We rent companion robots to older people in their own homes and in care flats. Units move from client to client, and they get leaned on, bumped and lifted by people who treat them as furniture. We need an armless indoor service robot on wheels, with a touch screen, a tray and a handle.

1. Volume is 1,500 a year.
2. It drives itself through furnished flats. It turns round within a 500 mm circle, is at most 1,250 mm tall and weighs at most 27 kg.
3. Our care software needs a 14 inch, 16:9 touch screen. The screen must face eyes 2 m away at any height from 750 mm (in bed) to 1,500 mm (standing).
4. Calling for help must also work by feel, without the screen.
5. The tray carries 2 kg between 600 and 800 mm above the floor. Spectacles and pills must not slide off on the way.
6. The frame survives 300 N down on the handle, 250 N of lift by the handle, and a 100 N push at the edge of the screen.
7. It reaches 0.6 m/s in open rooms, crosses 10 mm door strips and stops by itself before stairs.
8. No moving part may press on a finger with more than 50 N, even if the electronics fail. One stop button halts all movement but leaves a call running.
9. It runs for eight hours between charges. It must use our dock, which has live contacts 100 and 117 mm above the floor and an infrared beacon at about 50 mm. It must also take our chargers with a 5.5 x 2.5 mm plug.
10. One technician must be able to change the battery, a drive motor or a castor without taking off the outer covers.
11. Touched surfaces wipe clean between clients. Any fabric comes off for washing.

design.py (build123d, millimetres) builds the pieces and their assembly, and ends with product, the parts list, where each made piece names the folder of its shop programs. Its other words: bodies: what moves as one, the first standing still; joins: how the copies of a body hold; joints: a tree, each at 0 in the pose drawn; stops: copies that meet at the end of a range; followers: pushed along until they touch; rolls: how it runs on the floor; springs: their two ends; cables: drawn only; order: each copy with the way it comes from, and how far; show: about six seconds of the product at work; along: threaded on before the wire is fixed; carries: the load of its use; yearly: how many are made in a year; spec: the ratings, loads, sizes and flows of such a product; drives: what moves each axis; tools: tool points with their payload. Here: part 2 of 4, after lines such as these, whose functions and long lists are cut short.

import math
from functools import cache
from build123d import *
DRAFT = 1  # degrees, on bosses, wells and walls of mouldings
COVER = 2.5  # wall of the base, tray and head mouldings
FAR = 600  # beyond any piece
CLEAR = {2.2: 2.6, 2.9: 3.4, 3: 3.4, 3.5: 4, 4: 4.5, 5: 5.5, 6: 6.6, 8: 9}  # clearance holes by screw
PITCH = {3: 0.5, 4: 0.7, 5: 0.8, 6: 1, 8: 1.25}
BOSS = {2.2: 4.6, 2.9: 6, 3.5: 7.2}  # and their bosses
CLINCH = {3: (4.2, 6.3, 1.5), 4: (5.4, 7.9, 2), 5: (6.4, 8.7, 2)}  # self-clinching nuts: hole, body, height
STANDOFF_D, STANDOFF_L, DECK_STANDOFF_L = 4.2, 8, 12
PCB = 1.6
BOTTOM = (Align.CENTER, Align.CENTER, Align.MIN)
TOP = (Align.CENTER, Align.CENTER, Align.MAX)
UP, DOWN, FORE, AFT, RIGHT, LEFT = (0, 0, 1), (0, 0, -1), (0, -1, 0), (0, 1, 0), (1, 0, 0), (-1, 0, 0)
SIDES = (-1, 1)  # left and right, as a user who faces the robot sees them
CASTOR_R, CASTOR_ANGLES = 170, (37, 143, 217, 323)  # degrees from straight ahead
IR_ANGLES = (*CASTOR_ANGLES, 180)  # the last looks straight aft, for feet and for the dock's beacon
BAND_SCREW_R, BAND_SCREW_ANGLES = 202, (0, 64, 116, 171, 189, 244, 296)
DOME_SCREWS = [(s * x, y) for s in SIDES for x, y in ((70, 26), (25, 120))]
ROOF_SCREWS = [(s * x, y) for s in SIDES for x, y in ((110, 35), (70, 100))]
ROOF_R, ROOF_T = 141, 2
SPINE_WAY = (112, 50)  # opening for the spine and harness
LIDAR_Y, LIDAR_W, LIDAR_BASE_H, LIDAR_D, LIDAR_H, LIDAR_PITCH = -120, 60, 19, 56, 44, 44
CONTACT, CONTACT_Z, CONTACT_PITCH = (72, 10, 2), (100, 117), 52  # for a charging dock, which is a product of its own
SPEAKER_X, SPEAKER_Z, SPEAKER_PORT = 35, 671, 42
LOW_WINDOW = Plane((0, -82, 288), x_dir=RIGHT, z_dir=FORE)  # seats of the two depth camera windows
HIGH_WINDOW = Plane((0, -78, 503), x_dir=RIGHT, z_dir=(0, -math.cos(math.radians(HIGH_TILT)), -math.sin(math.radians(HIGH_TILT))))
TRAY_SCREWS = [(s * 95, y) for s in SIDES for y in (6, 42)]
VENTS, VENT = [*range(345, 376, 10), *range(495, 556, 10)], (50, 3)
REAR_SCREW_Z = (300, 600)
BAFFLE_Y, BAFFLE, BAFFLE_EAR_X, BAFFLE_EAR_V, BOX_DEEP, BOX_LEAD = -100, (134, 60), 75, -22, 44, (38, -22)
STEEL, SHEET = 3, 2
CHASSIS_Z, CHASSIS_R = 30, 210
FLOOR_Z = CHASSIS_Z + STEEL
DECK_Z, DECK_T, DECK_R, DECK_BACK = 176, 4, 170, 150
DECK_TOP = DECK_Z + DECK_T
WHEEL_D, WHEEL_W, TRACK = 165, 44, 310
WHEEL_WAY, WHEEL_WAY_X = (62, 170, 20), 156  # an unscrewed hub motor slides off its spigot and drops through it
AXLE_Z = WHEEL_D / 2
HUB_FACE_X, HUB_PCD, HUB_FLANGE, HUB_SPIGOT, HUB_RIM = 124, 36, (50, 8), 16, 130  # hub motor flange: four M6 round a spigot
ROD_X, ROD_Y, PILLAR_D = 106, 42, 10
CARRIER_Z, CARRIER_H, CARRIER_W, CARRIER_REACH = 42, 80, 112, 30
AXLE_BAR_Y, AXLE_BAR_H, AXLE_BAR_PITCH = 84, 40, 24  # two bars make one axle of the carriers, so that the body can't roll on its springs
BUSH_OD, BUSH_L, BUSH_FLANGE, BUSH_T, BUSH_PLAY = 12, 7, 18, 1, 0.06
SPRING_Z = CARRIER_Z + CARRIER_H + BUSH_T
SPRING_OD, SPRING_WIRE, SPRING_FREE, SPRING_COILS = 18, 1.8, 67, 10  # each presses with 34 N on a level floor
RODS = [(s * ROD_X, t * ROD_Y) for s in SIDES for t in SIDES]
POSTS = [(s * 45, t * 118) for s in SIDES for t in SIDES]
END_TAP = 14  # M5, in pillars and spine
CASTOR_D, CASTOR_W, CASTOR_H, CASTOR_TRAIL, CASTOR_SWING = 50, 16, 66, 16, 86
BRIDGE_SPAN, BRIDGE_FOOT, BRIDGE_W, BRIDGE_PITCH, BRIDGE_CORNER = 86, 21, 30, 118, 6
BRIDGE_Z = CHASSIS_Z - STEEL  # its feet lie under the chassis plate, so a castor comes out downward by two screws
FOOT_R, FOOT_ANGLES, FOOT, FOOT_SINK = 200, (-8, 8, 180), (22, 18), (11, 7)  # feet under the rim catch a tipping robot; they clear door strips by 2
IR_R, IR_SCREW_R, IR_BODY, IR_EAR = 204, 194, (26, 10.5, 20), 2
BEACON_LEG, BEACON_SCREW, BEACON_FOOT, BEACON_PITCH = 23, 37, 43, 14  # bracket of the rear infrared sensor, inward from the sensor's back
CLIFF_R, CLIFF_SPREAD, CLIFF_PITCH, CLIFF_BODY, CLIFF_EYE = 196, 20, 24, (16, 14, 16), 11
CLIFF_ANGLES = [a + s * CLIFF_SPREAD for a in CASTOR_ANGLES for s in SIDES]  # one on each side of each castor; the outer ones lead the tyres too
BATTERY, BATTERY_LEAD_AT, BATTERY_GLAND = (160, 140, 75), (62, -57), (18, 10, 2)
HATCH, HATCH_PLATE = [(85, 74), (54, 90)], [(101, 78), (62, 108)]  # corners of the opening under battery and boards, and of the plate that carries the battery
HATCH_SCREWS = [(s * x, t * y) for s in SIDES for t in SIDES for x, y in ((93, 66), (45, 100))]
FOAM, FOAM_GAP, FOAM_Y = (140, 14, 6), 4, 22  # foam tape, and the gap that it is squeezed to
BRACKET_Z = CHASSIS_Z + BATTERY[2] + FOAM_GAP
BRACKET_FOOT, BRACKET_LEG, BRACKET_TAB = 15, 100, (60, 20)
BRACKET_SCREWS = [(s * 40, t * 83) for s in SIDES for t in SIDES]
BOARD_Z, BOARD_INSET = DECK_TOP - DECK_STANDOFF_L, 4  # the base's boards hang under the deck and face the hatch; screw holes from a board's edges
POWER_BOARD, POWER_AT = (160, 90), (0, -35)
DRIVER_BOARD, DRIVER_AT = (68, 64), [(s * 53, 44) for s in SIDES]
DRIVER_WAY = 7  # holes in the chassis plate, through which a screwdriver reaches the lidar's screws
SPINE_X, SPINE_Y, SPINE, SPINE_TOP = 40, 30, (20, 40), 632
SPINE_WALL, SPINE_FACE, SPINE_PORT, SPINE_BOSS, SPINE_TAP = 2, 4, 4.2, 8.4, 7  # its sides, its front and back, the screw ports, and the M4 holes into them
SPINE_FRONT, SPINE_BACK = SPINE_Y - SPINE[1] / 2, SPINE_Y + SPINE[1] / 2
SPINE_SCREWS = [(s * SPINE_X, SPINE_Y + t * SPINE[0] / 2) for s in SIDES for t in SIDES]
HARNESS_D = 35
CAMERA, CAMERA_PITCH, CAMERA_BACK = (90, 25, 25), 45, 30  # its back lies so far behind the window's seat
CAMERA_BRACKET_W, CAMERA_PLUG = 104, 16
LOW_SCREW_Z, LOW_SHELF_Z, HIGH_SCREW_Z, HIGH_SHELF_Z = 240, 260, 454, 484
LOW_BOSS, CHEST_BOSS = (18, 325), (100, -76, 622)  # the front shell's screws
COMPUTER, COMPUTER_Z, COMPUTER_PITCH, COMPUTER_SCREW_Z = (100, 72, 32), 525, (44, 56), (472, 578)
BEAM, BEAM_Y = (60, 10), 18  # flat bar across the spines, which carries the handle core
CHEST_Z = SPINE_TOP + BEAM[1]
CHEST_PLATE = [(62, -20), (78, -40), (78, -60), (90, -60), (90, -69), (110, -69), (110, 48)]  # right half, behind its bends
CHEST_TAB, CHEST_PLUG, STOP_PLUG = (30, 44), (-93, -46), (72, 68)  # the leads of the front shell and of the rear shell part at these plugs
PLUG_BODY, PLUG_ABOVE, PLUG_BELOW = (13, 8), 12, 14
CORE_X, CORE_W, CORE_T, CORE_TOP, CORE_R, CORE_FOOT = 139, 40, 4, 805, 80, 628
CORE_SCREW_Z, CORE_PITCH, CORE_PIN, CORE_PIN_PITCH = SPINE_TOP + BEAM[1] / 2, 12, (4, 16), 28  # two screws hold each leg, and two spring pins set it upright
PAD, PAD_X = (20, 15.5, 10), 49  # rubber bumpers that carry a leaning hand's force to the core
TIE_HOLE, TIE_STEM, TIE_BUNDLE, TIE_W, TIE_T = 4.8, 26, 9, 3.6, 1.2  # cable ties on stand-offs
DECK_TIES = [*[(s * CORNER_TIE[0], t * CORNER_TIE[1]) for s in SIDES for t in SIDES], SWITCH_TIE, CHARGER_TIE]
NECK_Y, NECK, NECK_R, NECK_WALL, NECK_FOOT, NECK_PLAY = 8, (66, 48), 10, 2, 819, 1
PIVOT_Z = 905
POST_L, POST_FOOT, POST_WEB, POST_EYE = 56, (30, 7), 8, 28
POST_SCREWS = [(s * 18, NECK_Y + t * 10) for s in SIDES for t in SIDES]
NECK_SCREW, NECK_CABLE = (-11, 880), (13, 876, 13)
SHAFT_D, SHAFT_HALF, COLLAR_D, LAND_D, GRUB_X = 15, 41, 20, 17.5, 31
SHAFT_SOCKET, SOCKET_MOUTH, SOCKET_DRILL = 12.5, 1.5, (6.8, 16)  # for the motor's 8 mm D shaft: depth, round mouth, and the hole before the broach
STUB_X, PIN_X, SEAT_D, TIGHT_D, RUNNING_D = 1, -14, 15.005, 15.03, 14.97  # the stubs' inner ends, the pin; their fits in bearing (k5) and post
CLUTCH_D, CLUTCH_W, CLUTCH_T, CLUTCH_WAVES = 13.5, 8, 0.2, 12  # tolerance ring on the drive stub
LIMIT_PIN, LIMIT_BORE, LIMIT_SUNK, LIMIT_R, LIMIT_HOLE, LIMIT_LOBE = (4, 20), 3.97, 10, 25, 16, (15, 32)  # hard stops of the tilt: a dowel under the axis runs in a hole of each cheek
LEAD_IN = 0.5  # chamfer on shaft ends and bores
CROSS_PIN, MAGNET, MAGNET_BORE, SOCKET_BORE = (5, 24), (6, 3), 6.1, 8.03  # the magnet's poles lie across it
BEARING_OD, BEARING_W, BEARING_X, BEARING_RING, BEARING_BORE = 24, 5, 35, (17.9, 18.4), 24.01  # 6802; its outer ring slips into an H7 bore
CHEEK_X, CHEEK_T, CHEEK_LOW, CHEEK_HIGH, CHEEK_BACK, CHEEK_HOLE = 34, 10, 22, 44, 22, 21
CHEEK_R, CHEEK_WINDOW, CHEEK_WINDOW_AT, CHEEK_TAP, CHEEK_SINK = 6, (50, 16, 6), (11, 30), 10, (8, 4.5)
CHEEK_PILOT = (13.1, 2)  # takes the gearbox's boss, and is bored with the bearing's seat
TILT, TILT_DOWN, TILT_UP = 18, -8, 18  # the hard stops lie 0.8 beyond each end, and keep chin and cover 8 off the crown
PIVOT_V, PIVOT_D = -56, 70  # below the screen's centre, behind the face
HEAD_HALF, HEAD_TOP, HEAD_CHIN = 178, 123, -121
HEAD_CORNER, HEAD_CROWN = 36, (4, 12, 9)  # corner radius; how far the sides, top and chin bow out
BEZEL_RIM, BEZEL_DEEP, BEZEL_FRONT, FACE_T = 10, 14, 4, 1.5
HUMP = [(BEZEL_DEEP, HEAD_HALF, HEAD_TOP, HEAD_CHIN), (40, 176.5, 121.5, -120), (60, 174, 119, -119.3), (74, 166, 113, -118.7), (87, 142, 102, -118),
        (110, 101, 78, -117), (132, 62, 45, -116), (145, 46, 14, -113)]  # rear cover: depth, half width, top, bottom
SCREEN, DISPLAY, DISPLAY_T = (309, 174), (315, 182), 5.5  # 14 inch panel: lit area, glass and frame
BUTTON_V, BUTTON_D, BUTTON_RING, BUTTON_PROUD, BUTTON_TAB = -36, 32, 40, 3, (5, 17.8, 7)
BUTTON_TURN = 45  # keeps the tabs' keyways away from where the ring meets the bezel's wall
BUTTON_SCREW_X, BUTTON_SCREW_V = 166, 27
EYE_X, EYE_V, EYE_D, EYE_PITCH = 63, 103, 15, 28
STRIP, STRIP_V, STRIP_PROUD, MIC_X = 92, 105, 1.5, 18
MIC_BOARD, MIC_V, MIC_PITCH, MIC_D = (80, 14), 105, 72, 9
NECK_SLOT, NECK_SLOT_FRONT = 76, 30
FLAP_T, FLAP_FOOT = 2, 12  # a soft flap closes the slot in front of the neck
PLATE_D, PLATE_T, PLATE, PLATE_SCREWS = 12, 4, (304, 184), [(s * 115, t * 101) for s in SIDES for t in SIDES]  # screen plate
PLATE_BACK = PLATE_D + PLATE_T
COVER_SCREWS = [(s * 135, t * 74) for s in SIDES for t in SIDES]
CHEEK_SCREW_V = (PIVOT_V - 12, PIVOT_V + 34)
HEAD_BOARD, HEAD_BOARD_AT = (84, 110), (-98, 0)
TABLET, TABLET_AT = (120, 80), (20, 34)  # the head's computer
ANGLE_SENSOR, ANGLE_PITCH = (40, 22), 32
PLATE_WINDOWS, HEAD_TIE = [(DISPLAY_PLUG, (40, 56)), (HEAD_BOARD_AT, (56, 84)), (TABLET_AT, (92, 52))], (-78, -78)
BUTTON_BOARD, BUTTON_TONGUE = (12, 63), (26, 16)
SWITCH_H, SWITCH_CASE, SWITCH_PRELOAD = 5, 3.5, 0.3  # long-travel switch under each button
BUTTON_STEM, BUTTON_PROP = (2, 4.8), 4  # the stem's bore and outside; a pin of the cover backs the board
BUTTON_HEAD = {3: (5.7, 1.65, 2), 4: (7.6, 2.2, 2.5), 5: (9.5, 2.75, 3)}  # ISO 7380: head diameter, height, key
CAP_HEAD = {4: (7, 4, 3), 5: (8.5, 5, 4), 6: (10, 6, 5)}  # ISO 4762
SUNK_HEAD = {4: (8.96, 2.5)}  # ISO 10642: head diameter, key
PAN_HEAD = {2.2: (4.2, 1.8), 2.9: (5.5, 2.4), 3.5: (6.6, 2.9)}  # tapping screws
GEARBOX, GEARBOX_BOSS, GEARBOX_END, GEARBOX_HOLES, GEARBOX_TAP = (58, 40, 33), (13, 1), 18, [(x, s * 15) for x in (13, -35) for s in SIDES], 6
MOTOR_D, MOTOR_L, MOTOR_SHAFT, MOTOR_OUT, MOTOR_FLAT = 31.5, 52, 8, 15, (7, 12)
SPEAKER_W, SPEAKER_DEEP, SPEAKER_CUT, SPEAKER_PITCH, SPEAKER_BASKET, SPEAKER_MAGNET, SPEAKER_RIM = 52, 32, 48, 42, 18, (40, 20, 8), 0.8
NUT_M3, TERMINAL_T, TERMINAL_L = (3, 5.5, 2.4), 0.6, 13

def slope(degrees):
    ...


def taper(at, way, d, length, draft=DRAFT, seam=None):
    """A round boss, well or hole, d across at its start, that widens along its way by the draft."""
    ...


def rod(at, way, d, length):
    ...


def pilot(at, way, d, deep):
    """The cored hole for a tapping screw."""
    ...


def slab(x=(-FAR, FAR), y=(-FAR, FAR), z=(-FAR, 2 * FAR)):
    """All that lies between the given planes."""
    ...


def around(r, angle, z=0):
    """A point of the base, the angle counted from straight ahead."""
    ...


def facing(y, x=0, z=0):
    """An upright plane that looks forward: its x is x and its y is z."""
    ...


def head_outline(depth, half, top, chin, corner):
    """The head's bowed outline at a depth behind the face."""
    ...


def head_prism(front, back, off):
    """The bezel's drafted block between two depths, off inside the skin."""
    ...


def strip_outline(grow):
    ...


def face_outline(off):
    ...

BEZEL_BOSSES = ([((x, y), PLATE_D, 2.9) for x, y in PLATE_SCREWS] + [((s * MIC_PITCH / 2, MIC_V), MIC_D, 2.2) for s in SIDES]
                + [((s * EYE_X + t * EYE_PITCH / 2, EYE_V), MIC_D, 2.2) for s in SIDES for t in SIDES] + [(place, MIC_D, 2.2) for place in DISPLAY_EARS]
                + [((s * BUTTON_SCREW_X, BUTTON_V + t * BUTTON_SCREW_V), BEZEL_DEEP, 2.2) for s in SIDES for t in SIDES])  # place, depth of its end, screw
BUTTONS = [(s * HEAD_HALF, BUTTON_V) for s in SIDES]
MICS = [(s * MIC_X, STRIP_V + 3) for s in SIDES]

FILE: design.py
def make_head_bezel():
    with BuildPart() as bezel:
        add(head_prism(0, BEZEL_DEEP, 0))
        fillet(bezel.edges().group_by(Axis.Z)[-1], 2.5)
        add([taper((x, y, 0), DOWN, BUTTON_RING - 0.5, BEZEL_DEEP) for x, y in BUTTONS])
        add(head_prism(BEZEL_FRONT, BEZEL_DEEP, COVER), mode=Mode.SUBTRACT)
        add([taper((x, y, -BEZEL_DEEP), UP, BUTTON_RING - 0.8, BEZEL_DEEP - 3, 0.6) for x, y in BUTTONS])
        add([taper((x, y, -deep), UP, BOSS[d], deep - 3) for (x, y), deep, d in BEZEL_BOSSES])
        add([taper((x, y, -MIC_D), UP, 5, MIC_D - 3) for x, y in MICS])  # sound tubes
        with BuildSketch(Plane.XY.offset(-BEZEL_FRONT)):  # the neck slot runs on to the front wall, to leave room for a finger
            with Locations((0, HEAD_CHIN)):
                Rectangle(NECK_SLOT - 0.5, 4 * COVER)
        extrude(amount=BEZEL_DEEP, dir=DOWN, taper=-DRAFT, mode=Mode.SUBTRACT)
        extrude(face_outline(0), amount=FACE_T, dir=DOWN, mode=Mode.SUBTRACT)
        extrude(strip_outline(0.1), amount=FACE_T, dir=DOWN, mode=Mode.SUBTRACT)
        add([taper((x, y, 0), DOWN, BUTTON_RING - 0.5, FACE_T + 0.5) for x, y in BUTTONS])
        with BuildSketch(Plane.XY.offset(-FACE_T)):
            Rectangle(DISPLAY[0] + 0.6, DISPLAY[1] + 0.6)
            with GridLocations(2 * EYE_X, 0, 2, 1):
                with Locations((0, EYE_V)):
                    Circle(EYE_D / 2 + 0.2)
        extrude(amount=-BEZEL_FRONT - 2, mode=Mode.SUBTRACT)
        add([taper((x, y, 0), DOWN, 2, MIC_D, 0.6) for x, y in MICS], mode=Mode.SUBTRACT)
        add([taper((x, y, 0), DOWN, BUTTON_D + 0.6, BEZEL_DEEP, 0.6) for x, y in BUTTONS], mode=Mode.SUBTRACT)
        with BuildSketch(Plane.XY.offset(-BUTTON_TAB[2])):  # keyways that keep the buttons captive
            with Locations(*BUTTONS):
                for turn in (0, 90):
                    Rectangle(BUTTON_TAB[0] + 0.6, 2 * BUTTON_TAB[1] + 0.5, BUTTON_TURN + turn)
        extrude(amount=BUTTON_TAB[2] - BEZEL_DEEP, taper=-0.6, mode=Mode.SUBTRACT)
        add([pilot((x, y, -deep), UP, d, min(deep - 2.5, 9.5)) for (x, y), deep, d in BEZEL_BOSSES], mode=Mode.SUBTRACT)
    return bezel.part


def make_chin_flap():
    """Bonded behind the bezel's front wall. It folds under a finger when the head looks down."""
    with BuildPart() as flap:
        with BuildSketch(Plane.XY.offset(-BEZEL_FRONT)):
            with Locations((0, HEAD_CHIN + 0.8)):
                Rectangle(NECK_SLOT - 1, FLAP_FOOT, align=(Align.CENTER, Align.MIN))
        extrude(amount=FLAP_T, dir=DOWN, taper=0.7)
        with BuildSketch(Plane.XY.offset(-BEZEL_FRONT)):
            with Locations((0, HEAD_CHIN + 0.8)):
                Rectangle(NECK_SLOT - 1, FLAP_T, align=(Align.CENTER, Align.MIN))
        extrude(amount=NECK_SLOT_FRONT - BEZEL_FRONT, dir=DOWN, taper=0.7)
        fillet(flap.edges().filter_by(Axis.X).sort_by_distance((0, HEAD_CHIN + 0.8 + FLAP_T, -BEZEL_FRONT - FLAP_T))[0], FLAP_T / 2)
    return flap.part


def even(rows, count):
    """Rows at even steps, on curves through the given ones that never overshoot them."""
    steps = [math.dist(a[:2], b[:2]) for a, b in zip(rows, rows[1:])]
    rates = [[(v - u) / h for u, v in zip(a, b)] for a, b, h in zip(rows, rows[1:], steps)]
    slopes = [rates[0], *([2 * p * q / (p + q) if p * q > 0 else 0 for p, q in zip(a, b)] for a, b in zip(rates, rates[1:])), rates[-1]]
    out = []
    for i in range(count):
        s, k = i * sum(steps) / (count - 1), 0
        while k < len(steps) - 1 and s > steps[k]:
            s, k = s - steps[k], k + 1
        t, h = s / steps[k], steps[k]
        out.append([(1 + 2 * t) * (1 - t) ** 2 * a + t * (1 - t) ** 2 * h * p + t * t * (3 - 2 * t) * b + t * t * (t - 1) * h * q
                    for a, b, p, q in zip(rows[k], rows[k + 1], slopes[k], slopes[k + 1])])
    return out


@cache
def hump(off):
    """The head's rear cover with its ears and screw wells, off inside the skin."""
    rows, sections = even(HUMP, 30), []
    for k, (depth, half, top, chin) in enumerate(rows):
        a, b = rows[max(k - 1, 0)], rows[min(k + 1, len(rows) - 1)]
        side, upper, lower = (off * math.hypot(1, (b[i] - a[i]) / (b[0] - a[0])) for i in (1, 2, 3))
        corner = HEAD_CORNER * (0.3 + 0.7 * half / HEAD_HALF) - off
        sections.append(head_outline(depth, half - side, top - upper, chin + lower, corner))
    with BuildPart() as body:
        loft(sections)
        if off:
            add(slab(z=(-FAR, off - HUMP[-1][0])), mode=Mode.SUBTRACT)
        add([taper((x, y, -BEZEL_DEEP), DOWN, BUTTON_RING - 2 * off, 9 - off, -2) for x, y in BUTTONS])
        add([taper((x, y, -PLATE_BACK - COVER + off), DOWN, 7 + 1.6 * off, 90) for x, y in COVER_SCREWS], mode=Mode.SUBTRACT)
    return body.part


def head_slot():
    """The neck swings in this slot."""
    with BuildPart() as slot:
        with BuildSketch(Plane.XY.offset(-BEZEL_DEEP)):
            with Locations((0, HEAD_CHIN)):
                RectangleRounded(NECK_SLOT, 36, 5)
        extrude(amount=-HUMP[-1][0], taper=0.7)
    return slot.part


def make_head_cover():
    with BuildPart() as cover:
        add(hump(0))
        add(hump(COVER), mode=Mode.SUBTRACT)
        add([taper((x + math.copysign(BUTTON_PROP, x), y, -BEZEL_DEEP - PCB - 0.2), DOWN, 3, 5.5) for x, y in BUTTONS])  # behind the buttons' boards
        add(head_slot(), mode=Mode.SUBTRACT)
        add([rod((x, y, -PLATE_BACK), DOWN, CLEAR[3], 5) for x, y in COVER_SCREWS], mode=Mode.SUBTRACT)
        with BuildSketch(Plane.XY.offset(-HUMP[-1][0])):  # vents
            with Locations((0, -38)):
                with GridLocations(0, 9, 1, 8):
                    SlotOverall(*VENT)
        extrude(amount=COVER + 1, mode=Mode.SUBTRACT)
    return cover.part


def make_face_panel():
    with BuildPart() as panel:
        with BuildSketch():
            add(face_outline(0.2))
            Rectangle(SCREEN[0] + 0.4, SCREEN[1] + 0.4, mode=Mode.SUBTRACT)
            with Locations(*BUTTONS):
                Circle(BUTTON_RING / 2, mode=Mode.SUBTRACT)
            with Locations(*[(s * EYE_X, EYE_V) for s in SIDES]):
                Circle(EYE_D / 2 + 0.2, mode=Mode.SUBTRACT)
                Rectangle(EYE_D / 2, EYE_D, align=(Align.CENTER, Align.MIN), mode=Mode.SUBTRACT)  # no hair-thin web over the lens
        extrude(amount=FACE_T, dir=DOWN)
    return panel.part


def make_top_strip():
    with BuildPart() as strip:
        add(head_prism(-0.3, BEZEL_DEEP, -STRIP_PROUD))
        fillet(strip.edges().group_by(Axis.Z)[-1], 2.5)
        add(head_prism(FACE_T, BEZEL_DEEP, -0.05), mode=Mode.SUBTRACT)
        extrude(strip_outline(0).moved(Location((0, 0, -BEZEL_DEEP))), amount=BEZEL_DEEP + 1, taper=0.6, mode=Mode.INTERSECT)
        with BuildSketch(Plane.XY.offset(1)):  # notches for the microphones
            with Locations(*[(x, STRIP_V) for x, y in MICS]):
                SlotCenterToCenter(2 * (MICS[0][1] - STRIP_V), 2.5, rotation=90)
        extrude(amount=4, dir=DOWN, mode=Mode.SUBTRACT)
    return strip.part


def make_button():
    wide, reach, depth = BUTTON_TAB
    r, skirt, stem = BUTTON_D / 2, depth + 2, SWITCH_H - SWITCH_PRELOAD - BEZEL_DEEP
    bore, outer = (d / 2 for d in BUTTON_STEM)
    with BuildPart() as button:
        with BuildSketch(Plane.XZ):
            with BuildLine():
                TangentArc((0, BUTTON_PROUD), (r - 0.2, 0.5), tangent=(1, 0))
                Polyline((r - 0.2, 0.5), (r, -skirt), (r - 1.6, -skirt), (r - 1.8, -1), (r / 2, 0.3), (outer + 0.15, 0.8), (outer, stem), (bore, stem),
                         (bore - 0.15, 1), (0, 1), (0, BUTTON_PROUD))
            make_face()
        revolve(axis=Axis.Z)
        with BuildSketch(Plane.XY.offset(-depth)):
            for turn in (0, 90):  # four tabs: wherever it is pressed, it hinges on the far side
                Rectangle(wide, 2 * reach, turn)
            Circle(r - 1, mode=Mode.SUBTRACT)
        extrude(amount=depth - skirt)
    return button.part


SPEAKER_SCREWS = [(s * SPEAKER_X + t * SPEAKER_PITCH / 2, u * SPEAKER_PITCH / 2) for s in SIDES for t in SIDES for u in SIDES]
BAFFLE_EARS = [(s * BAFFLE_EAR_X, BAFFLE_EAR_V) for s in SIDES]
BOX = (BAFFLE[0] - 4, BAFFLE[1] - 2)


def make_speaker_baffle():
    with BuildPart() as baffle:
        with BuildSketch():
            RectangleRounded(*BAFFLE, 5)
            with Locations((0, BAFFLE_EAR_V)):
                SlotCenterToCenter(2 * BAFFLE_EAR_X, 10)
        extrude(amount=-COVER)
        add([taper((x, y, -COVER - 4), UP, BOSS[2.9] - 0.6, 5) for x, y in SPEAKER_SCREWS])
        with BuildSketch(Plane.XY.offset(-COVER)):  # ribs that locate the box
            with GridLocations(0, BOX[1] - 2 * COVER - 1.8, 1, 2):
                Rectangle(12, 1.5)
            with GridLocations(BOX[0] - 2 * COVER - 1.8, 0, 2, 1):
                Rectangle(1.5, 12)
        extrude(amount=-2)
        with GridLocations(2 * SPEAKER_X, 0, 2, 1):
            Hole(SPEAKER_CUT / 2)
        add([pilot((x, y, -COVER - 4), UP, 2.9, COVER + 4) for x, y in SPEAKER_SCREWS], mode=Mode.SUBTRACT)
        with Locations(*BAFFLE_EARS):
            Hole(CLEAR[2.9] / 2)
    return baffle.part


def box_body(off):
    with BuildPart() as body:
        with BuildSketch():
            RectangleRounded(BOX[0] - 2 * off, BOX[1] - 2 * off, 6 - off)
        extrude(amount=BOX_DEEP - off, dir=DOWN, taper=DRAFT)
    return body.part


def make_speaker_box():
    with BuildPart() as box:
        add(box_body(0))
        fillet(box.edges().group_by(Axis.Z)[0], 3)
        add(box_body(COVER), mode=Mode.SUBTRACT)
        with Locations(*[(s * BOX_LEAD[0], BOX_LEAD[1]) for s in SIDES]):
            Hole(1.6)
    return box.part


# ================================================================ frame
def bent(plane, points, thick, radius, width):
    """A bent strip, centred on its plane: the points run along one face, and the metal lies to their left."""
    path = [Vector(*p) for p in points]
    lefts = [Vector(UP).cross((b - a).normalized()) for a, b in zip(path, path[1:])]
    other = [p + (a + b) * (thick / (1 + a.dot(b))) for p, a, b in zip(path, [lefts[0], *lefts], [*lefts, lefts[-1]])]
    with BuildPart() as strip:
        with BuildSketch(plane) as section:
            Polygon(*path, *reversed(other), align=None)
            for p, q, a, b in zip(path[1:], other[1:], lefts, lefts[1:]):
                inner, outer = (q, p) if a.cross(b).Z > 0 else (p, q)
                fillet(section.vertices().sort_by_distance(inner)[0], radius)
                fillet(section.vertices().sort_by_distance(outer)[0], radius + thick)
        extrude(amount=width / 2, both=True)
    return strip.part


def tapped(at, way, d, deep):
    """A blind tapped hole with the tap drill's run-out and point."""
    core, end = (d - PITCH[d]) / 2, deep + 3
    with BuildPart() as hole:
        with BuildSketch(Plane.XZ):
            Polygon((0, 0), (d / 2, 0), (d / 2, deep), (core, deep), (core, end), (0, end + core / slope(59)), align=None)
        revolve(axis=Axis.Z)
    return Location(Plane(at, z_dir=way)) * hole.part


def drilled(at, way, d, deep):
    """A blind hole with the drill's point."""
    return rod(at, way, d, deep) + Solid.make_cone(d / 2, 0, d / 2 / slope(59), Plane(Vector(at) + Vector(way) * deep, z_dir=way))


def on_base(r, angle, z=0):
    """A place in the base with its -y pointing outward."""
    return Location(around(r, angle, z), angle)


def beside(r, angle, pitch):
    return [tuple((on_base(r, angle) * Location((s * pitch / 2, 0))).position)[:2] for s in SIDES]


def board_holes(size, at=(0, 0)):
    return [(at[0] + s * (size[0] / 2 - BOARD_INSET), at[1] + t * (size[1] / 2 - BOARD_INSET)) for s in SIDES for t in SIDES]


BRIDGE_SCREWS = [p for a in CASTOR_ANGLES for p in beside(CASTOR_R, a, BRIDGE_PITCH)]
CLIFF_SCREWS = [p for a in CLIFF_ANGLES for p in beside(CLIFF_R, a, CLIFF_PITCH)]
BEACON_SCREWS = beside(IR_R - BEACON_SCREW, IR_ANGLES[-1], BEACON_PITCH)
BAND_SCREWS = [tuple(around(BAND_SCREW_R, a))[:2] for a in BAND_SCREW_ANGLES]
FOOT_SCREWS = [tuple(around(FOOT_R, a))[:2] for a in FOOT_ANGLES]
POWER_HOLES = board_holes(POWER_BOARD) + [(0, s * (POWER_BOARD[1] / 2 - BOARD_INSET)) for s in SIDES]
BASE_STANDOFFS = [(POWER_AT[0] + x, POWER_AT[1] - y) for x, y in POWER_HOLES] + [p for at in DRIVER_AT for p in board_holes(DRIVER_BOARD, at)]
HEAD_STANDOFFS = board_holes(HEAD_BOARD, HEAD_BOARD_AT) + board_holes(TABLET, TABLET_AT)
LIDAR_SCREWS = [(s * LIDAR_PITCH / 2, LIDAR_Y + t * LIDAR_PITCH / 2) for s in SIDES for t in SIDES]
HUB_SCREWS = [tuple(around(HUB_PCD / 2, a))[:2] for a in (45, 135, 225, 315)]
AXLE_BAR_SCREWS = [(s * ROD_X, t * AXLE_BAR_PITCH / 2) for s in SIDES for t in SIDES]
CORE_SCREWS, CORE_PINS = ([(s, NECK_Y + t * pitch / 2) for s in SIDES for t in SIDES] for pitch in (CORE_PITCH, CORE_PIN_PITCH))
SPINE_HOLES = [(t, z) for t, heights in ((-1, (LOW_SCREW_Z, HIGH_SCREW_Z)), (1, COMPUTER_SCREW_Z + REAR_SCREW_Z)) for z in heights]  # front or back, height
CHEEK_SCREWS = [(s * (CHEEK_X + CHEEK_T / 2), v) for s in SIDES for v in CHEEK_SCREW_V]


def hatch_outline(corners):
    quarter = [*corners, *[(-x, y) for x, y in reversed(corners)]]
    with BuildSketch() as outline:
        Polygon(*quarter, *[(-x, -y) for x, y in quarter], align=None)
        fillet(outline.vertices(), 5)
    return outline.sketch


def make_chassis_plate():
    with BuildPart() as plate:
        with BuildSketch() as outline:
            Circle(CHASSIS_R)
            with Locations(*[on_base(CASTOR_R + CASTOR_SWING / 2, a) for a in CASTOR_ANGLES]):
                SlotCenterToCenter(CASTOR_SWING, CASTOR_SWING, rotation=90, mode=Mode.SUBTRACT)
            with Locations(*[on_base(CLIFF_R - 2.5, a) for a in CLIFF_ANGLES]):
                RectangleRounded(CLIFF_EYE + 1.5, CHASSIS_R - CLIFF_R + 10, 3, align=(Align.CENTER, Align.MAX), mode=Mode.SUBTRACT)
            fillet([v for v in outline.vertices() if abs(math.hypot(v.X, v.Y) - CHASSIS_R) < 0.01 and abs(v.Y) > 1], 4)
            with Locations(*[on_base(CASTOR_R, a) for a in CASTOR_ANGLES]):
                RectangleRounded(BRIDGE_SPAN + 4 * STEEL + 0.5, BRIDGE_W + 3, 1.5, mode=Mode.SUBTRACT)
            with GridLocations(2 * WHEEL_WAY_X, 0, 2, 1):
                RectangleRounded(*WHEEL_WAY, mode=Mode.SUBTRACT)
            add(hatch_outline(HATCH), mode=Mode.SUBTRACT)
            with Locations(*RODS, *POSTS):
                Circle(CLEAR[5] / 2, mode=Mode.SUBTRACT)
            with Locations(*BRIDGE_SCREWS, *FOOT_SCREWS):
                Circle(CLINCH[5][0] / 2, mode=Mode.SUBTRACT)
            with Locations(*LIDAR_SCREWS):
                Circle(DRIVER_WAY / 2, mode=Mode.SUBTRACT)
            with Locations(*BAND_SCREWS, *HATCH_SCREWS):
                Circle(CLINCH[4][0] / 2, mode=Mode.SUBTRACT)
            with Locations(*CLIFF_SCREWS, *BEACON_SCREWS):
                Circle(1.5, mode=Mode.SUBTRACT)
        extrude(amount=STEEL)
    return plate.part


def make_battery_hatch():
    """The battery comes out downward on it; then fuses, plugs and boards are in reach."""
    with BuildPart() as hatch:
        extrude(hatch_outline(HATCH_PLATE), amount=SHEET)
        with Locations(*HATCH_SCREWS):
            Hole(CLEAR[4] / 2)
        with Locations(*BRACKET_SCREWS):
            Hole(CLINCH[4][0] / 2)
    return hatch.part


def make_castor_bridge():
    leg, foot, top = BRIDGE_SPAN / 2, BRIDGE_SPAN / 2 + STEEL + BRIDGE_FOOT, CASTOR_H - BRIDGE_Z
    with BuildPart() as bridge:
        add(bent(Plane.XZ, [(-foot, 0), (-leg, 0), (-leg, top), (leg, top), (leg, 0), (foot, 0)], STEEL, STEEL, BRIDGE_W))
        fillet([e for e in bridge.edges().filter_by(Axis.Z) if abs(e.center().X) > foot - 0.01], BRIDGE_CORNER)
        with BuildSketch(Plane.XY.offset(top)):  # tongue for the infrared sensor
            RectangleRounded(IR_BODY[0], IR_R - CASTOR_R - 0.2, 3, align=(Align.CENTER, Align.MAX))
        extrude(amount=STEEL)
        Hole(4.1)
        with GridLocations(BRIDGE_PITCH, 0, 2, 1):
            Hole(CLEAR[5] / 2)
        with Locations((0, CASTOR_R - IR_SCREW_R)):
            Hole(1.5)
    return bridge.part


def make_beacon_bracket():
    """Holds the rear infrared sensor as a castor bridge's tongue holds the others."""
    top = CASTOR_H - FLOOR_Z
    with BuildPart() as bracket:
        add(bent(Plane.YZ, [(0.2, top), (BEACON_LEG, top), (BEACON_LEG, 0), (BEACON_FOOT, 0)], STEEL, STEEL, IR_BODY[0]))
        with Locations((0, IR_R - IR_SCREW_R)):
            Hole(1.5)
        with Locations(*[(s * BEACON_PITCH / 2, BEACON_SCREW) for s in SIDES]):
            Hole(CLEAR[3] / 2)
    return bracket.part


def make_wheel_carrier():
    low = CARRIER_Z - AXLE_Z
    with BuildPart() as carrier:
        add(bent(Plane.XZ, [(-CARRIER_REACH, low), (0, low), (0, low + CARRIER_H), (-CARRIER_REACH, low + CARRIER_H)], STEEL, STEEL, CARRIER_W))
        add(bent(Plane.XY, [(-CARRIER_REACH, -AXLE_BAR_Y), (0, -AXLE_BAR_Y), (0, AXLE_BAR_Y), (-CARRIER_REACH, AXLE_BAR_Y)], STEEL, STEEL, AXLE_BAR_H))
        with Locations(*[(ROD_X - HUB_FACE_X, s * ROD_Y) for s in SIDES]):
            Hole(BUSH_OD / 2)
        with Locations(Plane.XZ):
            with Locations(*[(x - HUB_FACE_X, z) for x, z in AXLE_BAR_SCREWS if x > 0]):
                Hole(CLINCH[5][0] / 2)
        with Locations(Plane.YZ):
            Hole(HUB_SPIGOT / 2 + 0.1)
            with Locations(*HUB_SCREWS):
                Hole(CLEAR[6] / 2)
    return carrier.part


def make_axle_bar():
    with BuildPart() as bar:
        with BuildSketch():
            RectangleRounded(2 * (HUB_FACE_X - 2 * STEEL), AXLE_BAR_H, 4)
        extrude(amount=SHEET)
        with Locations(*AXLE_BAR_SCREWS):
            Hole(CLEAR[5] / 2)
    return bar.part


def make_pillar():
    """Holds the deck over the chassis plate; four of them also guide the wheel carriers."""
    length = DECK_Z - FLOOR_Z
    with BuildPart() as pillar:
        Cylinder(PILLAR_D / 2, length, align=BOTTOM)
        chamfer(pillar.edges().filter_by(GeomType.CIRCLE), LEAD_IN)
        add([tapped((0, 0, 0), UP, 5, END_TAP), tapped((0, 0, length), DOWN, 5, END_TAP)], mode=Mode.SUBTRACT)
    return pillar.part


def make_spring():
    with BuildPart() as spring:
        Cylinder(SPRING_OD / 2, DECK_Z - SPRING_Z, align=BOTTOM)
        Hole(SPRING_OD / 2 - SPRING_WIRE)
    return spring.part


def make_battery_bracket():
    side, end, top = BATTERY[1] / 2 + 1, BATTERY[0] / 2 + 1, BRACKET_Z - CHASSIS_Z
    foot = side + SHEET + BRACKET_FOOT
    with BuildPart() as bracket:
        add(bent(Plane.YZ, [(-foot, 0), (-side, 0), (-side, top), (side, top), (side, 0), (foot, 0)], SHEET, SHEET, BRACKET_LEG))
        add(bent(Plane.XZ, [(-end, top - BRACKET_TAB[1]), (-end, top), (end, top), (end, top - BRACKET_TAB[1])], SHEET, SHEET, BRACKET_TAB[0]))
        with Locations(*BRACKET_SCREWS):
            Hole(CLEAR[4] / 2)
    return bracket.part

def make_deck():
    with BuildPart() as deck:
        with BuildSketch():
            Circle(DECK_R)
            with Locations((0, DECK_BACK)):
                Rectangle(FAR, FAR, align=(Align.CENTER, Align.MIN), mode=Mode.SUBTRACT)
        extrude(amount=DECK_T)
        for points, d in ((RODS + POSTS + SPINE_SCREWS, CLEAR[5]), (LIDAR_SCREWS, CLEAR[4]), (DOME_SCREWS, CLINCH[4][0]), ([(0, SPINE_Y)], HARNESS_D),
                          (BASE_STANDOFFS, STANDOFF_D), (DECK_TIES, TIE_HOLE)):
            with Locations(*points):
                Hole(d / 2)
    return deck.part


def spine_section():
    """A 20 x 40 box profile with a screw port behind its front and its back."""
    with BuildSketch(mode=Mode.PRIVATE) as room:
        Rectangle(SPINE[0] - 2 * SPINE_WALL, SPINE[1] - 2 * SPINE_FACE)
        with GridLocations(0, SPINE[1], 1, 2):
            SlotCenterToCenter(SPINE[1] - SPINE[0], SPINE_BOSS, rotation=90, mode=Mode.SUBTRACT)
        fillet([v for v in room.vertices() if abs(v.Y) > SPINE[1] / 2 - SPINE_FACE - 0.01], 1.5)
    with BuildSketch() as section:
        RectangleRounded(*SPINE, 1.5)
        add(room.sketch, mode=Mode.SUBTRACT)
        with GridLocations(0, SPINE[0], 1, 2):
            Circle(SPINE_PORT / 2, mode=Mode.SUBTRACT)
    return section.sketch


def make_spine():
    """Its tapped cross holes set the height of all that hangs on it."""
    length = SPINE_TOP - DECK_TOP
    with BuildPart() as spine:
        extrude(spine_section(), amount=length)
        add([rod((0, s * SPINE[0] / 2, z), way, 5, END_TAP) for s in SIDES for z, way in ((0, UP), (length, DOWN))], mode=Mode.SUBTRACT)
        add([tapped((0, t * SPINE[1] / 2, z - DECK_TOP), (0, -t, 0), 4, SPINE_TAP) for t, z in SPINE_HOLES], mode=Mode.SUBTRACT)
    return spine.part


def make_slot_roof():
    """Open at the back: it slides off forward past the spines, and the lidar lifts out."""
    with BuildPart() as roof:
        with BuildSketch() as outline:
            Circle(ROOF_R)
            with Locations((0, SPINE_Y - SPINE_WAY[1] / 2)):
                Rectangle(SPINE_WAY[0], FAR, align=(Align.CENTER, Align.MIN), mode=Mode.SUBTRACT)
            fillet([v for v in outline.vertices() if v.Y > 1], 5)
        extrude(amount=ROOF_T)
        with Locations(*ROOF_SCREWS):
            Hole(CLEAR[2.9] / 2)
    return roof.part


def camera_bracket(seat, screw_z, shelf_z, above):
    """A Z from the spine's front to the back of a depth camera, which reaches so far above the camera's middle."""
    back = seat.offset(-CAMERA_BACK - SHEET)
    knee, top = (back.from_local_coords((0, v)) for v in ((shelf_z - back.origin.Z) / back.y_dir.Z, above))
    with BuildPart() as bracket:
        add(bent(Plane.YZ, [(SPINE_FRONT, screw_z - 9), (SPINE_FRONT, shelf_z), (knee.Y, shelf_z), (top.Y, top.Z)], SHEET, SHEET, CAMERA_BRACKET_W))
        add([rod((s * SPINE_X, SPINE_FRONT, screw_z), FORE, CLEAR[4], SHEET) for s in SIDES], mode=Mode.SUBTRACT)
        with BuildSketch(back):
            Circle(CAMERA_PLUG / 2)
            with GridLocations(CAMERA_PITCH, 0, 2, 1):
                Circle(CLEAR[3] / 2)
        extrude(amount=SHEET, mode=Mode.SUBTRACT)
    return bracket.part


def make_low_bracket():
    with BuildPart() as bracket:
        add(camera_bracket(LOW_WINDOW, LOW_SCREW_Z, LOW_SHELF_Z, LOW_BOSS[1] + 8 - LOW_WINDOW.origin.Z))
        add([rod((s * LOW_BOSS[0], 0, LOW_BOSS[1]), FORE, CLEAR[3.5], FAR) for s in SIDES], mode=Mode.SUBTRACT)
    return bracket.part


def make_high_bracket():
    return camera_bracket(HIGH_WINDOW, HIGH_SCREW_Z, HIGH_SHELF_Z, CAMERA[1] / 2 + 2)


def make_computer_plate():
    low, high = (z - COMPUTER_Z for z in COMPUTER_SCREW_Z)
    with BuildPart() as plate:
        with BuildSketch():
            RectangleRounded(2 * SPINE_X + 24, high - low + 20, 5)
        extrude(amount=SHEET)
        with GridLocations(2 * SPINE_X, high - low, 2, 2):
            Hole(CLEAR[4] / 2)
        with GridLocations(*COMPUTER_PITCH, 2, 2):
            Hole(CLEAR[3] / 2)
        with GridLocations(0, high - low, 1, 2):
            Hole(TIE_HOLE / 2)
    return plate.part


def make_cross_beam():
    """Takes the head's moment from the handle core's legs to the spines, in torsion."""
    with BuildPart() as beam:
        with Locations((0, BEAM_Y, SPINE_TOP)):
            Box(2 * CORE_X, *BEAM, align=BOTTOM)
        for points, d in ((SPINE_SCREWS, CLEAR[5]), (TRAY_SCREWS, CLEAR[3.5])):
            with Locations(*[(x, y, CHEST_Z) for x, y in points]):
                Hole(d / 2, BEAM[1])
        add([tapped((s * CORE_X, y, CORE_SCREW_Z), (-s, 0, 0), 5, END_TAP) for s, y in CORE_SCREWS], mode=Mode.SUBTRACT)
        add([drilled((s * CORE_X, y, CORE_SCREW_Z), (-s, 0, 0), CORE_PIN[0], END_TAP) for s, y in CORE_PINS], mode=Mode.SUBTRACT)
    return beam.part


def make_chest_plate():
    top, (ear_x, ear_y, ear_z) = CHEST_Z + STEEL, CHEST_BOSS
    with BuildPart() as plate:
        with BuildSketch(Plane.XY.offset(CHEST_Z)):
            Polygon(*CHEST_PLATE, *[(-x, y) for x, y in reversed(CHEST_PLATE)], align=None)
            with Locations((STOP_PLUG[0], STOP_PLUG[1] + CHEST_TAB[0] / 2 - 3)):
                RectangleRounded(*CHEST_TAB, 4, align=(Align.CENTER, Align.MAX))
            with Locations(CHEST_PLUG, STOP_PLUG):
                RectangleRounded(PLUG_BODY[0] + 0.3, PLUG_BODY[1] + 0.3, 0.5, mode=Mode.SUBTRACT)
        extrude(amount=STEEL)
        add([bent(Plane.YZ.offset(s * ear_x), [(ear_y + 15, top), (ear_y, top), (ear_y, ear_z - 8)], STEEL, 4, 20) for s in SIDES])
        add([rod((s * ear_x, ear_y, ear_z), AFT, CLEAR[3.5], STEEL) for s in SIDES], mode=Mode.SUBTRACT)
        for points, d in ((SPINE_SCREWS, CLEAR[5]), (TRAY_SCREWS, CLEAR[3.5])):
            with Locations(*[(x, y, top) for x, y in points]):
                Hole(d / 2, STEEL)
    return plate.part


def make_handle_core():
    with BuildPart() as core:
        add(bent(facing(NECK_Y), [(-CORE_X, CORE_FOOT), (-CORE_X, CORE_TOP), (CORE_X, CORE_TOP), (CORE_X, CORE_FOOT)], CORE_T, CORE_R, CORE_W))
        for holes, d in ((CORE_SCREWS, CLEAR[5]), (CORE_PINS, CORE_PIN[0])):
            add([rod((s * CORE_X, y, CORE_SCREW_Z), (s, 0, 0), d, CORE_T) for s, y in holes], mode=Mode.SUBTRACT)
        add([rod((x, y, CORE_TOP), UP, CLEAR[4], CORE_T) for x, y in POST_SCREWS], mode=Mode.SUBTRACT)
    return core.part


# ================================================================ neck joint
POST_BASE = CORE_TOP + CORE_T - PIVOT_Z  # the post's underside, from the tilt axis


def post_section():
    with BuildSketch() as section:
        Circle(POST_EYE / 2)
        with Locations((0, POST_BASE)):
            Rectangle(*POST_FOOT, align=(Align.CENTER, Align.MIN))
            Rectangle(POST_WEB, -POST_BASE, align=(Align.CENTER, Align.MIN))
        fillet([v for v in section.vertices() if abs(abs(v.X) - POST_WEB / 2) < 0.01], 3)
    return section.sketch


def make_neck_post():
    with BuildPart() as post:
        with BuildSketch(Plane.YZ):
            add(post_section())
            Circle(SHAFT_D / 2, mode=Mode.SUBTRACT)
        extrude(amount=POST_L / 2, both=True)
        chamfer([e for e in post.edges().filter_by(GeomType.CIRCLE) if abs(e.radius - SHAFT_D / 2) < 0.01], LEAD_IN)
        add([rod((x, y - NECK_Y, POST_BASE), UP, 4, POST_FOOT[1] + 2) for x, y in POST_SCREWS], mode=Mode.SUBTRACT)
        add([drilled((s * POST_L / 2, 0, -LIMIT_R), (-s, 0, 0), LIMIT_BORE, LIMIT_SUNK + 2) for s in SIDES], mode=Mode.SUBTRACT)
        with Locations(Plane.XZ):
            with Locations((PIN_X, 0)):
                Hole(CROSS_PIN[0] / 2)
            with Locations(*[(s * NECK_SCREW[0], NECK_SCREW[1] - PIVOT_Z) for s in SIDES]):
                Hole(1.5)
    return post.part


def stub(*inner):
    """A half of the tilt axle, z from the neck's middle. Its collar bears on the post and, by a land, on a bearing's inner ring."""
    r = SEAT_D / 2
    with BuildPart() as axle:
        with BuildSketch(Plane.XZ):
            Polygon((0, STUB_X), *inner, (COLLAR_D / 2, POST_L / 2), (COLLAR_D / 2, CHEEK_X), (LAND_D / 2, CHEEK_X), (LAND_D / 2, BEARING_X), (r, BEARING_X),
                    (r, SHAFT_HALF - LEAD_IN), (r - LEAD_IN, SHAFT_HALF), (0, SHAFT_HALF), align=None)
        revolve(axis=Axis.Z)
    return axle.part


def make_sensor_stub():
    """Pinned in the post, so that the angle sensor keeps its zero when the clutch slips."""
    r = TIGHT_D / 2
    with BuildPart() as axle:
        add(stub((r - LEAD_IN, STUB_X), (r, STUB_X + LEAD_IN), (r, POST_L / 2)))
        add([rod((0, 0, SHAFT_HALF), DOWN, MAGNET_BORE, MAGNET[1]), rod((-COLLAR_D, 0, -PIN_X), RIGHT, CROSS_PIN[0], 2 * COLLAR_D)], mode=Mode.SUBTRACT)
    return axle.part


SOCKET_DRILL_X = (MOTOR_FLAT[0] - MOTOR_SHAFT) / 2  # midway between the flat and the far wall


def socket_section():
    with BuildSketch() as section:
        Circle(SOCKET_BORE / 2)
        with Locations((SOCKET_BORE / 2 - MOTOR_SHAFT + MOTOR_FLAT[0], 0)):
            Rectangle(MOTOR_SHAFT, MOTOR_SHAFT, align=(Align.MIN, Align.CENTER), mode=Mode.SUBTRACT)
    return section.sketch


def make_drive_stub():
    """Its broached D socket takes the motor's torque, and the set screw only the play. Only the tolerance ring keeps it from turning in the post."""
    r, ring, shoulder = RUNNING_D / 2, CLUTCH_D / 2, STUB_X + LEAD_IN + CLUTCH_W
    with BuildPart() as axle:
        add(stub((ring - LEAD_IN, STUB_X), (ring, STUB_X + LEAD_IN), (ring, shoulder), (r, shoulder), (r, POST_L / 2)))
        with BuildSketch(Plane.XY.offset(SHAFT_HALF)):
            add(socket_section())
        extrude(amount=-SHAFT_SOCKET, mode=Mode.SUBTRACT)
        add([rod((0, 0, SHAFT_HALF), DOWN, SOCKET_BORE, SOCKET_MOUTH), drilled((SOCKET_DRILL_X, 0, SHAFT_HALF), DOWN, *SOCKET_DRILL)], mode=Mode.SUBTRACT)
        chamfer(axle.edges().group_by(Axis.Z)[-1].sort_by(SortBy.RADIUS)[0], LEAD_IN)
        add(rod((0, 0, GRUB_X), RIGHT, 4, COLLAR_D), mode=Mode.SUBTRACT)
    return axle.part


CHEEK_FRONT, BEARING_SEAT = PIVOT_D - PLATE_BACK, BEARING_X + BEARING_W - CHEEK_X


def limit_hole(side):
    """Where the limit pin stands in a cheek at the middle of the tilt."""
    middle = math.radians(TILT_DOWN + TILT_UP) / 2
    return -LIMIT_R * math.cos(middle), -side * LIMIT_R * math.sin(middle)


def cheek_outline(side):
    """x runs up the head and side * y toward the screen, from the tilt axis."""
    with BuildSketch() as outline:
        with Locations(((CHEEK_HIGH - CHEEK_LOW) / 2, side * (CHEEK_FRONT - CHEEK_BACK) / 2)):
            Rectangle(CHEEK_HIGH + CHEEK_LOW, CHEEK_FRONT + CHEEK_BACK)
        with Locations((-CHEEK_LOW - LIMIT_LOBE[0] / 2, side * (LIMIT_LOBE[1] / 2 - CHEEK_BACK))):
            Rectangle(*LIMIT_LOBE)
        fillet([v for v in outline.vertices() if side * v.Y < CHEEK_FRONT - 1], CHEEK_R)
    return outline.sketch


def cheek(side, bore):
    with BuildPart() as plate:
        extrude(cheek_outline(side), amount=CHEEK_T)
        with BuildSketch():
            with Locations((CHEEK_WINDOW_AT[0], side * CHEEK_WINDOW_AT[1])):
                RectangleRounded(*CHEEK_WINDOW)
        extrude(amount=CHEEK_T, mode=Mode.SUBTRACT)
        with Locations(Plane.XY.reverse()):
            CounterBoreHole(bore / 2, BEARING_BORE / 2, BEARING_SEAT)
        with Locations(limit_hole(side)):
            Hole(LIMIT_HOLE / 2)
        chamfer([e for e in plate.edges().filter_by(GeomType.CIRCLE).group_by(Axis.Z)[0] if abs(e.radius - BEARING_BORE / 2) < 0.01], LEAD_IN)
        add([tapped((v - PIVOT_V, side * CHEEK_FRONT, CHEEK_T / 2), (0, -side, 0), 4, CHEEK_TAP) for v in CHEEK_SCREW_V], mode=Mode.SUBTRACT)
    return plate.part


def make_motor_cheek():
    with BuildPart() as plate:
        add(cheek(1, CHEEK_PILOT[0]))
        Cylinder(CHEEK_HOLE / 2, CHEEK_T - CHEEK_PILOT[1], align=BOTTOM, mode=Mode.SUBTRACT)
        with Locations(*[Plane((-x, y, 0), z_dir=DOWN) for x, y in GEARBOX_HOLES]):
            CounterBoreHole(CLEAR[4] / 2, CHEEK_SINK[0] / 2, CHEEK_SINK[1])
    return plate.part


def make_sensor_cheek():
    with BuildPart() as plate:
        add(cheek(-1, CHEEK_HOLE))
        with GridLocations(0, ANGLE_PITCH, 1, 2):
            Hole(1.5)
    return plate.part


def make_screen_plate():
    with BuildPart() as plate:
        with BuildSketch():
            RectangleRounded(*PLATE, 6)
            with GridLocations(2 * PLATE_SCREWS[-1][0], 0, 2, 1):
                SlotCenterToCenter(2 * PLATE_SCREWS[-1][1], 14, rotation=90)
            for at, size in PLATE_WINDOWS:
                with Locations(at):
                    RectangleRounded(*size, 6, mode=Mode.SUBTRACT)
        extrude(amount=-PLATE_T)
        with Locations(*CHEEK_SCREWS):
            CounterSinkHole(CLEAR[4] / 2, SUNK_HEAD[4][0] / 2, counter_sink_angle=90)
        for points, d in ((PLATE_SCREWS, CLEAR[2.9]), (COVER_SCREWS, CLINCH[3][0]), (HEAD_STANDOFFS, STANDOFF_D), ([HEAD_TIE], TIE_HOLE)):
            with Locations(*points):
                Hole(d / 2)
    return plate.part


def make_charging_strip():
    with BuildPart() as strip:
        with BuildSketch():
            RectangleRounded(*CONTACT[:2], 3)
        extrude(amount=CONTACT[2])
        with GridLocations(CONTACT_PITCH, 0, 2, 1):
            Hole(1.5)
    return strip.part


# ================================================================ circuit boards
def bare_board(size, points, d):
    with BuildPart() as board:
        with BuildSketch():
            RectangleRounded(*size, 2)
        extrude(amount=PCB)
        with Locations(*points):
            Hole(d / 2)
    return board.part


def make_power_board():
    return bare_board(POWER_BOARD, POWER_HOLES, 3.2)


def make_driver_board():
    return bare_board(DRIVER_BOARD, board_holes(DRIVER_BOARD), 3.2)


def make_head_board():
    return bare_board(HEAD_BOARD, board_holes(HEAD_BOARD), 3.2)


MIC_PORTS, MIC_HOLES = [(-x, y - MIC_V) for x, y in MICS], [(s * MIC_PITCH / 2, 0) for s in SIDES]


def make_microphone_board():
    with BuildPart() as board:
        add(bare_board(MIC_BOARD, MIC_HOLES, 2.4))
        with Locations(*MIC_PORTS):
            Hole(0.25)
    return board.part


BUTTON_BOARD_HOLES = [(BUTTON_SCREW_X - HEAD_HALF, s * BUTTON_SCREW_V) for s in SIDES]


def button_board_outline():
    """The switch stands at the origin, on a tongue that reaches into the head's ear."""
    with BuildSketch() as outline:
        with Locations((BUTTON_SCREW_X - HEAD_HALF, 0)):
            Rectangle(*BUTTON_BOARD)
        with Locations((BUTTON_SCREW_X - HEAD_HALF - BUTTON_BOARD[0] / 2, 0)):
            Rectangle(*BUTTON_TONGUE, align=(Align.MIN, Align.CENTER))
        fillet(outline.vertices(), 2)
    return outline.sketch


def make_button_board():
    with BuildPart() as board:
        extrude(button_board_outline(), amount=PCB)
        with Locations(*BUTTON_BOARD_HOLES):
            Hole(1.2)
    return board.part


# ================================================================ bought: fasteners and bearings
def make_button_screw(d, length):
    across, high, key = BUTTON_HEAD[d]
    with BuildPart() as screw:
        with BuildSketch(Plane.XZ):
            with BuildLine():
                Polyline((0.65 * key, high), (0, high), (0, -length), (d / 2, -length), (d / 2, 0), (across / 2, 0), (across / 2, 0.15 * high))
                RadiusArc((across / 2, 0.15 * high), (0.65 * key, high), -0.6 * across)
            make_face()
        revolve(axis=Axis.Z)
        with BuildSketch(Plane.XY.offset(high)):
            RegularPolygon(key / 2, 6, major_radius=False)
        extrude(amount=-0.6 * high, mode=Mode.SUBTRACT)
    return screw.part


def make_cap_screw(d, length):
    across, high, key = CAP_HEAD[d]
    with BuildPart() as screw:
        Cylinder(across / 2, high, align=BOTTOM)
        Cylinder(d / 2, length, align=TOP)
        with BuildSketch(Plane.XY.offset(high)):
            RegularPolygon(key / 2, 6, major_radius=False)
        extrude(amount=-0.55 * high, mode=Mode.SUBTRACT)
    return screw.part


def make_sunk_screw(d, length):
    across, key = SUNK_HEAD[d]
    with BuildPart() as screw:
        Cone(d / 2, across / 2, (across - d) / 2, align=TOP)
        Cylinder(d / 2, length, align=TOP)
        with BuildSketch():
            RegularPolygon(key / 2, 6, major_radius=False)
        extrude(amount=-0.6 * key, mode=Mode.SUBTRACT)
    return screw.part


def make_tapping_screw(d, length):
    across, high = PAN_HEAD[d]
    with BuildPart() as screw:
        with BuildSketch(Plane.XZ):
            Polygon((0, high), (0, -length), (0.1 * d, -length), (d / 2, 0.8 * d - length), (d / 2, 0), (across / 2, 0), (across / 2, 0.55 * high), (0.34 * across, high), align=None)
        revolve(axis=Axis.Z)
        with BuildSketch(Plane.XY.offset(high)):
            Rectangle(0.5 * across, 0.12 * across)
            Rectangle(0.12 * across, 0.5 * across)
        extrude(amount=-0.5 * high, mode=Mode.SUBTRACT)
    return screw.part


def make_set_screw():
    with BuildPart() as screw:
        Cylinder(2, 6, align=TOP)
        chamfer(screw.edges().sort_by(Axis.Z)[0], 0.45)
        with BuildSketch():
            RegularPolygon(1, 6, major_radius=False)
        extrude(amount=-2.3, mode=Mode.SUBTRACT)
    return screw.part


def make_nut(d, flats, high, collar=0):
    with BuildPart() as nut:
        with BuildSketch():
            RegularPolygon(flats / 2, 6, major_radius=False)
        extrude(amount=high)
        if collar:
            Cylinder(flats / 2 - 0.4, high + collar, align=BOTTOM)
        Hole(d / 2)
    return nut.part


def make_clinch_nut(d):
    shank, body, high = CLINCH[d]
    with BuildPart() as nut:
        Cylinder(body / 2, high, align=BOTTOM)
        Cylinder(shank / 2, 0.9, align=TOP)
        Hole(d / 2)
    return nut.part


def make_tube(bore, outside, length):
    """Standoffs, sleeves, rubber cups and the rings of a bearing."""
    with BuildPart() as tube:
        Cylinder(outside / 2, length, align=BOTTOM)
        Hole(bore / 2)
    return tube.part


def make_pin(d, length):
    """Studs, dowels and the magnet."""
    with BuildPart() as pin:
        Cylinder(d / 2, length, align=BOTTOM)
        chamfer(pin.edges().sort_by(Axis.Z)[-1], 0.3)
    return pin.part


def make_spring_pin(d, length):
    with BuildPart() as pin:
        with Locations((0, 0, -length / 2)):
            Cylinder(d / 2, length)
            chamfer(pin.edges().filter_by(GeomType.CIRCLE), d / 5, d / 10)
            Cylinder(0.3 * d, length, mode=Mode.SUBTRACT)
        with Locations((0, -d / 2, -length / 2)):
            Box(0.6, d, length, mode=Mode.SUBTRACT)
    return pin.part


def make_tolerance_ring():
    """A split band of spring steel, drawn with its waves pressed down to the post's bore."""
    with BuildPart() as ring:
        Cylinder(SHAFT_D / 2, CLUTCH_W, align=BOTTOM)
        chamfer(ring.edges().filter_by(GeomType.CIRCLE), (SHAFT_D - CLUTCH_D) / 2 - CLUTCH_T)
        with PolarLocations(CLUTCH_D / 2 + CLUTCH_T, CLUTCH_WAVES):  # the gaps between the waves
            Box(2, 2, CLUTCH_W, align=(Align.MIN, Align.CENTER, Align.MIN), mode=Mode.SUBTRACT)
        Hole(CLUTCH_D / 2)
        Box(SHAFT_D, 1, CLUTCH_W, align=(Align.MIN, Align.CENTER, Align.MIN), mode=Mode.SUBTRACT)
    return ring.part


def make_ring_terminal():
    with BuildPart() as terminal:
        with BuildSketch():
            Circle(2.9)
            Rectangle(TERMINAL_L, 3.2, align=(Align.MIN, Align.CENTER))
            Circle(1.6, mode=Mode.SUBTRACT)
        extrude(amount=TERMINAL_T)
        add(rod((TERMINAL_L, 0, 1.7), LEFT, 3.2, 5))  # crimp barrel
    return terminal.part


def make_cable_tie(panel):
    """Snaps into a plate whose face is z = 0; the bundle runs along y."""
    r = TIE_HOLE / 2 - 0.05
    with BuildPart() as tie:
        with BuildSketch(Plane.XZ):
            Polygon((0, -panel - 3), (r - 1, -panel - 3), (r + 0.45, -panel), (r, -panel), (r, 0), (5, 0), (5, 1), (2, 2), (2, TIE_STEM), (0, TIE_STEM), align=None)
        revolve(axis=Axis.Z)
        Box(2.2, 2 * TIE_HOLE, panel + 3, align=TOP, mode=Mode.SUBTRACT)  # between the barb's two legs
        with Locations(Plane.XZ.shift_origin((0, 0, TIE_STEM))):
            Cylinder(TIE_BUNDLE / 2 + TIE_T, TIE_W)
            Cylinder(TIE_BUNDLE / 2, 2 * TIE_W, mode=Mode.SUBTRACT)
    return tie.part


def make_bumper():
    with BuildPart() as bumper:
        Cone(PAD[0] / 2, PAD[1] / 2, PAD[2], align=BOTTOM)
        fillet(bumper.edges().sort_by(Axis.Z)[-1], 3)
    return bumper.part


def make_shell_plug():
    """A mated pair. Its fixed half snaps into a plate whose face is z = 0."""
    half = PLUG_BODY[0] / 2
    with BuildPart() as plug:
        with Locations((0, 0, -PLUG_BELOW)):
            Box(*PLUG_BODY, PLUG_BELOW + PLUG_ABOVE, align=BOTTOM)
        fillet(plug.edges().filter_by(Axis.Z), 0.5)
        Box(PLUG_BODY[0] + 3, PLUG_BODY[1], 1.5, align=BOTTOM)
        with Locations((0, 0, 3)):
            Box(3.5, PLUG_BODY[1] + 4, PLUG_ABOVE - 5, align=BOTTOM)  # latch
        with BuildSketch(Plane.XZ):  # sprung wings
            Polygon((half, -STEEL), (half, 2 - PLUG_BELOW), (half + 0.7, -STEEL), align=None)
            mirror(about=Plane.YZ)
        extrude(amount=2, both=True)
    return plug.part


def make_bush():
    with BuildPart() as bush:
        Cylinder(BUSH_OD / 2, BUSH_L - BUSH_T, align=TOP)
        chamfer(bush.edges().sort_by(Axis.Z)[0], 0.5)
        Cylinder(BUSH_FLANGE / 2, BUSH_T, align=BOTTOM)
        Hole((PILLAR_D + BUSH_PLAY) / 2)
    return bush.part


def make_grommet():
    r = HARNESS_D / 2 - 0.1
    with BuildPart() as grommet:
        with BuildSketch(Plane.XZ):
            Polygon((r - 1.4, -3), (r, -3), (r + 0.6, 0), (r, 0), (r, DECK_T), (r + 2, DECK_T), (r + 2, DECK_T + 1.5), (r - 0.6, DECK_T + 1.5), (r - 1.4, DECK_T + 0.5), align=None)
        revolve(axis=Axis.Z)
        with Locations((0, 0, DECK_T - 1)):
            with PolarLocations(r, 8):
                Box(6, 1.5, DECK_T + 2, align=TOP, mode=Mode.SUBTRACT)  # slits between its fingers
    return grommet.part


def make_foam():
    with BuildPart() as foam:
        Box(*FOAM, align=BOTTOM)
    return foam.part


def make_rim_foot():
    """Hangs under the chassis plate, with its screw's head sunk in it."""
    with BuildPart() as foot:
        Cylinder(FOOT[0] / 2, FOOT[1], align=TOP)
        chamfer(foot.edges().sort_by(Axis.Z)[0], 2)
        with Locations((0, 0, -FOOT[1])):
            Cylinder(FOOT_SINK[0] / 2, FOOT_SINK[1], align=BOTTOM, mode=Mode.SUBTRACT)
        Hole(CLEAR[5] / 2)
    return foot.part


# ================================================================ bought: running gear, with its axis along z
WHEEL_MID = TRACK / 2 - HUB_FACE_X  # from the hub motor's flange


def make_hub_stator():
    with BuildPart() as stator:
        Cylinder(HUB_FLANGE[0] / 2, HUB_FLANGE[1], align=BOTTOM)
        Cylinder(HUB_SPIGOT / 2, STEEL, align=TOP)
        Cylinder(12.5, WHEEL_MID + 14, align=BOTTOM)  # fixed axle
        with Locations((0, 0, WHEEL_MID)):
            Cylinder(52, 24)  # windings
        add([rod((x, y, 0), UP, 6, HUB_FLANGE[1]) for x, y in HUB_SCREWS], mode=Mode.SUBTRACT)
    return stator.part


def make_hub_rotor():
    with BuildPart() as rotor:
        with Locations((0, 0, WHEEL_MID)):
            Cylinder(HUB_RIM / 2, WHEEL_W - 2)
            fillet(rotor.edges().filter_by(GeomType.CIRCLE), 2)
            Cylinder(52.5, 29, mode=Mode.SUBTRACT)
        Cylinder(12.53, WHEEL_MID, align=BOTTOM, mode=Mode.SUBTRACT)
        with Locations((0, 0, WHEEL_MID + WHEEL_W / 2 - 1)):
            with PolarLocations(58, 6):
                Cylinder(3, 2, align=TOP, mode=Mode.SUBTRACT)  # the cover's screws
    return rotor.part


def make_tyre():
    with BuildPart() as tyre:
        with Locations((0, 0, WHEEL_MID)):
            Cylinder(WHEEL_D / 2, WHEEL_W)
        fillet(tyre.edges().filter_by(GeomType.CIRCLE), 10)
        Hole(HUB_RIM / 2)
    return tyre.part


CASTOR_AXIS = Location((CASTOR_TRAIL, 0, CASTOR_D / 2 - CASTOR_H), (90, 0, 0))
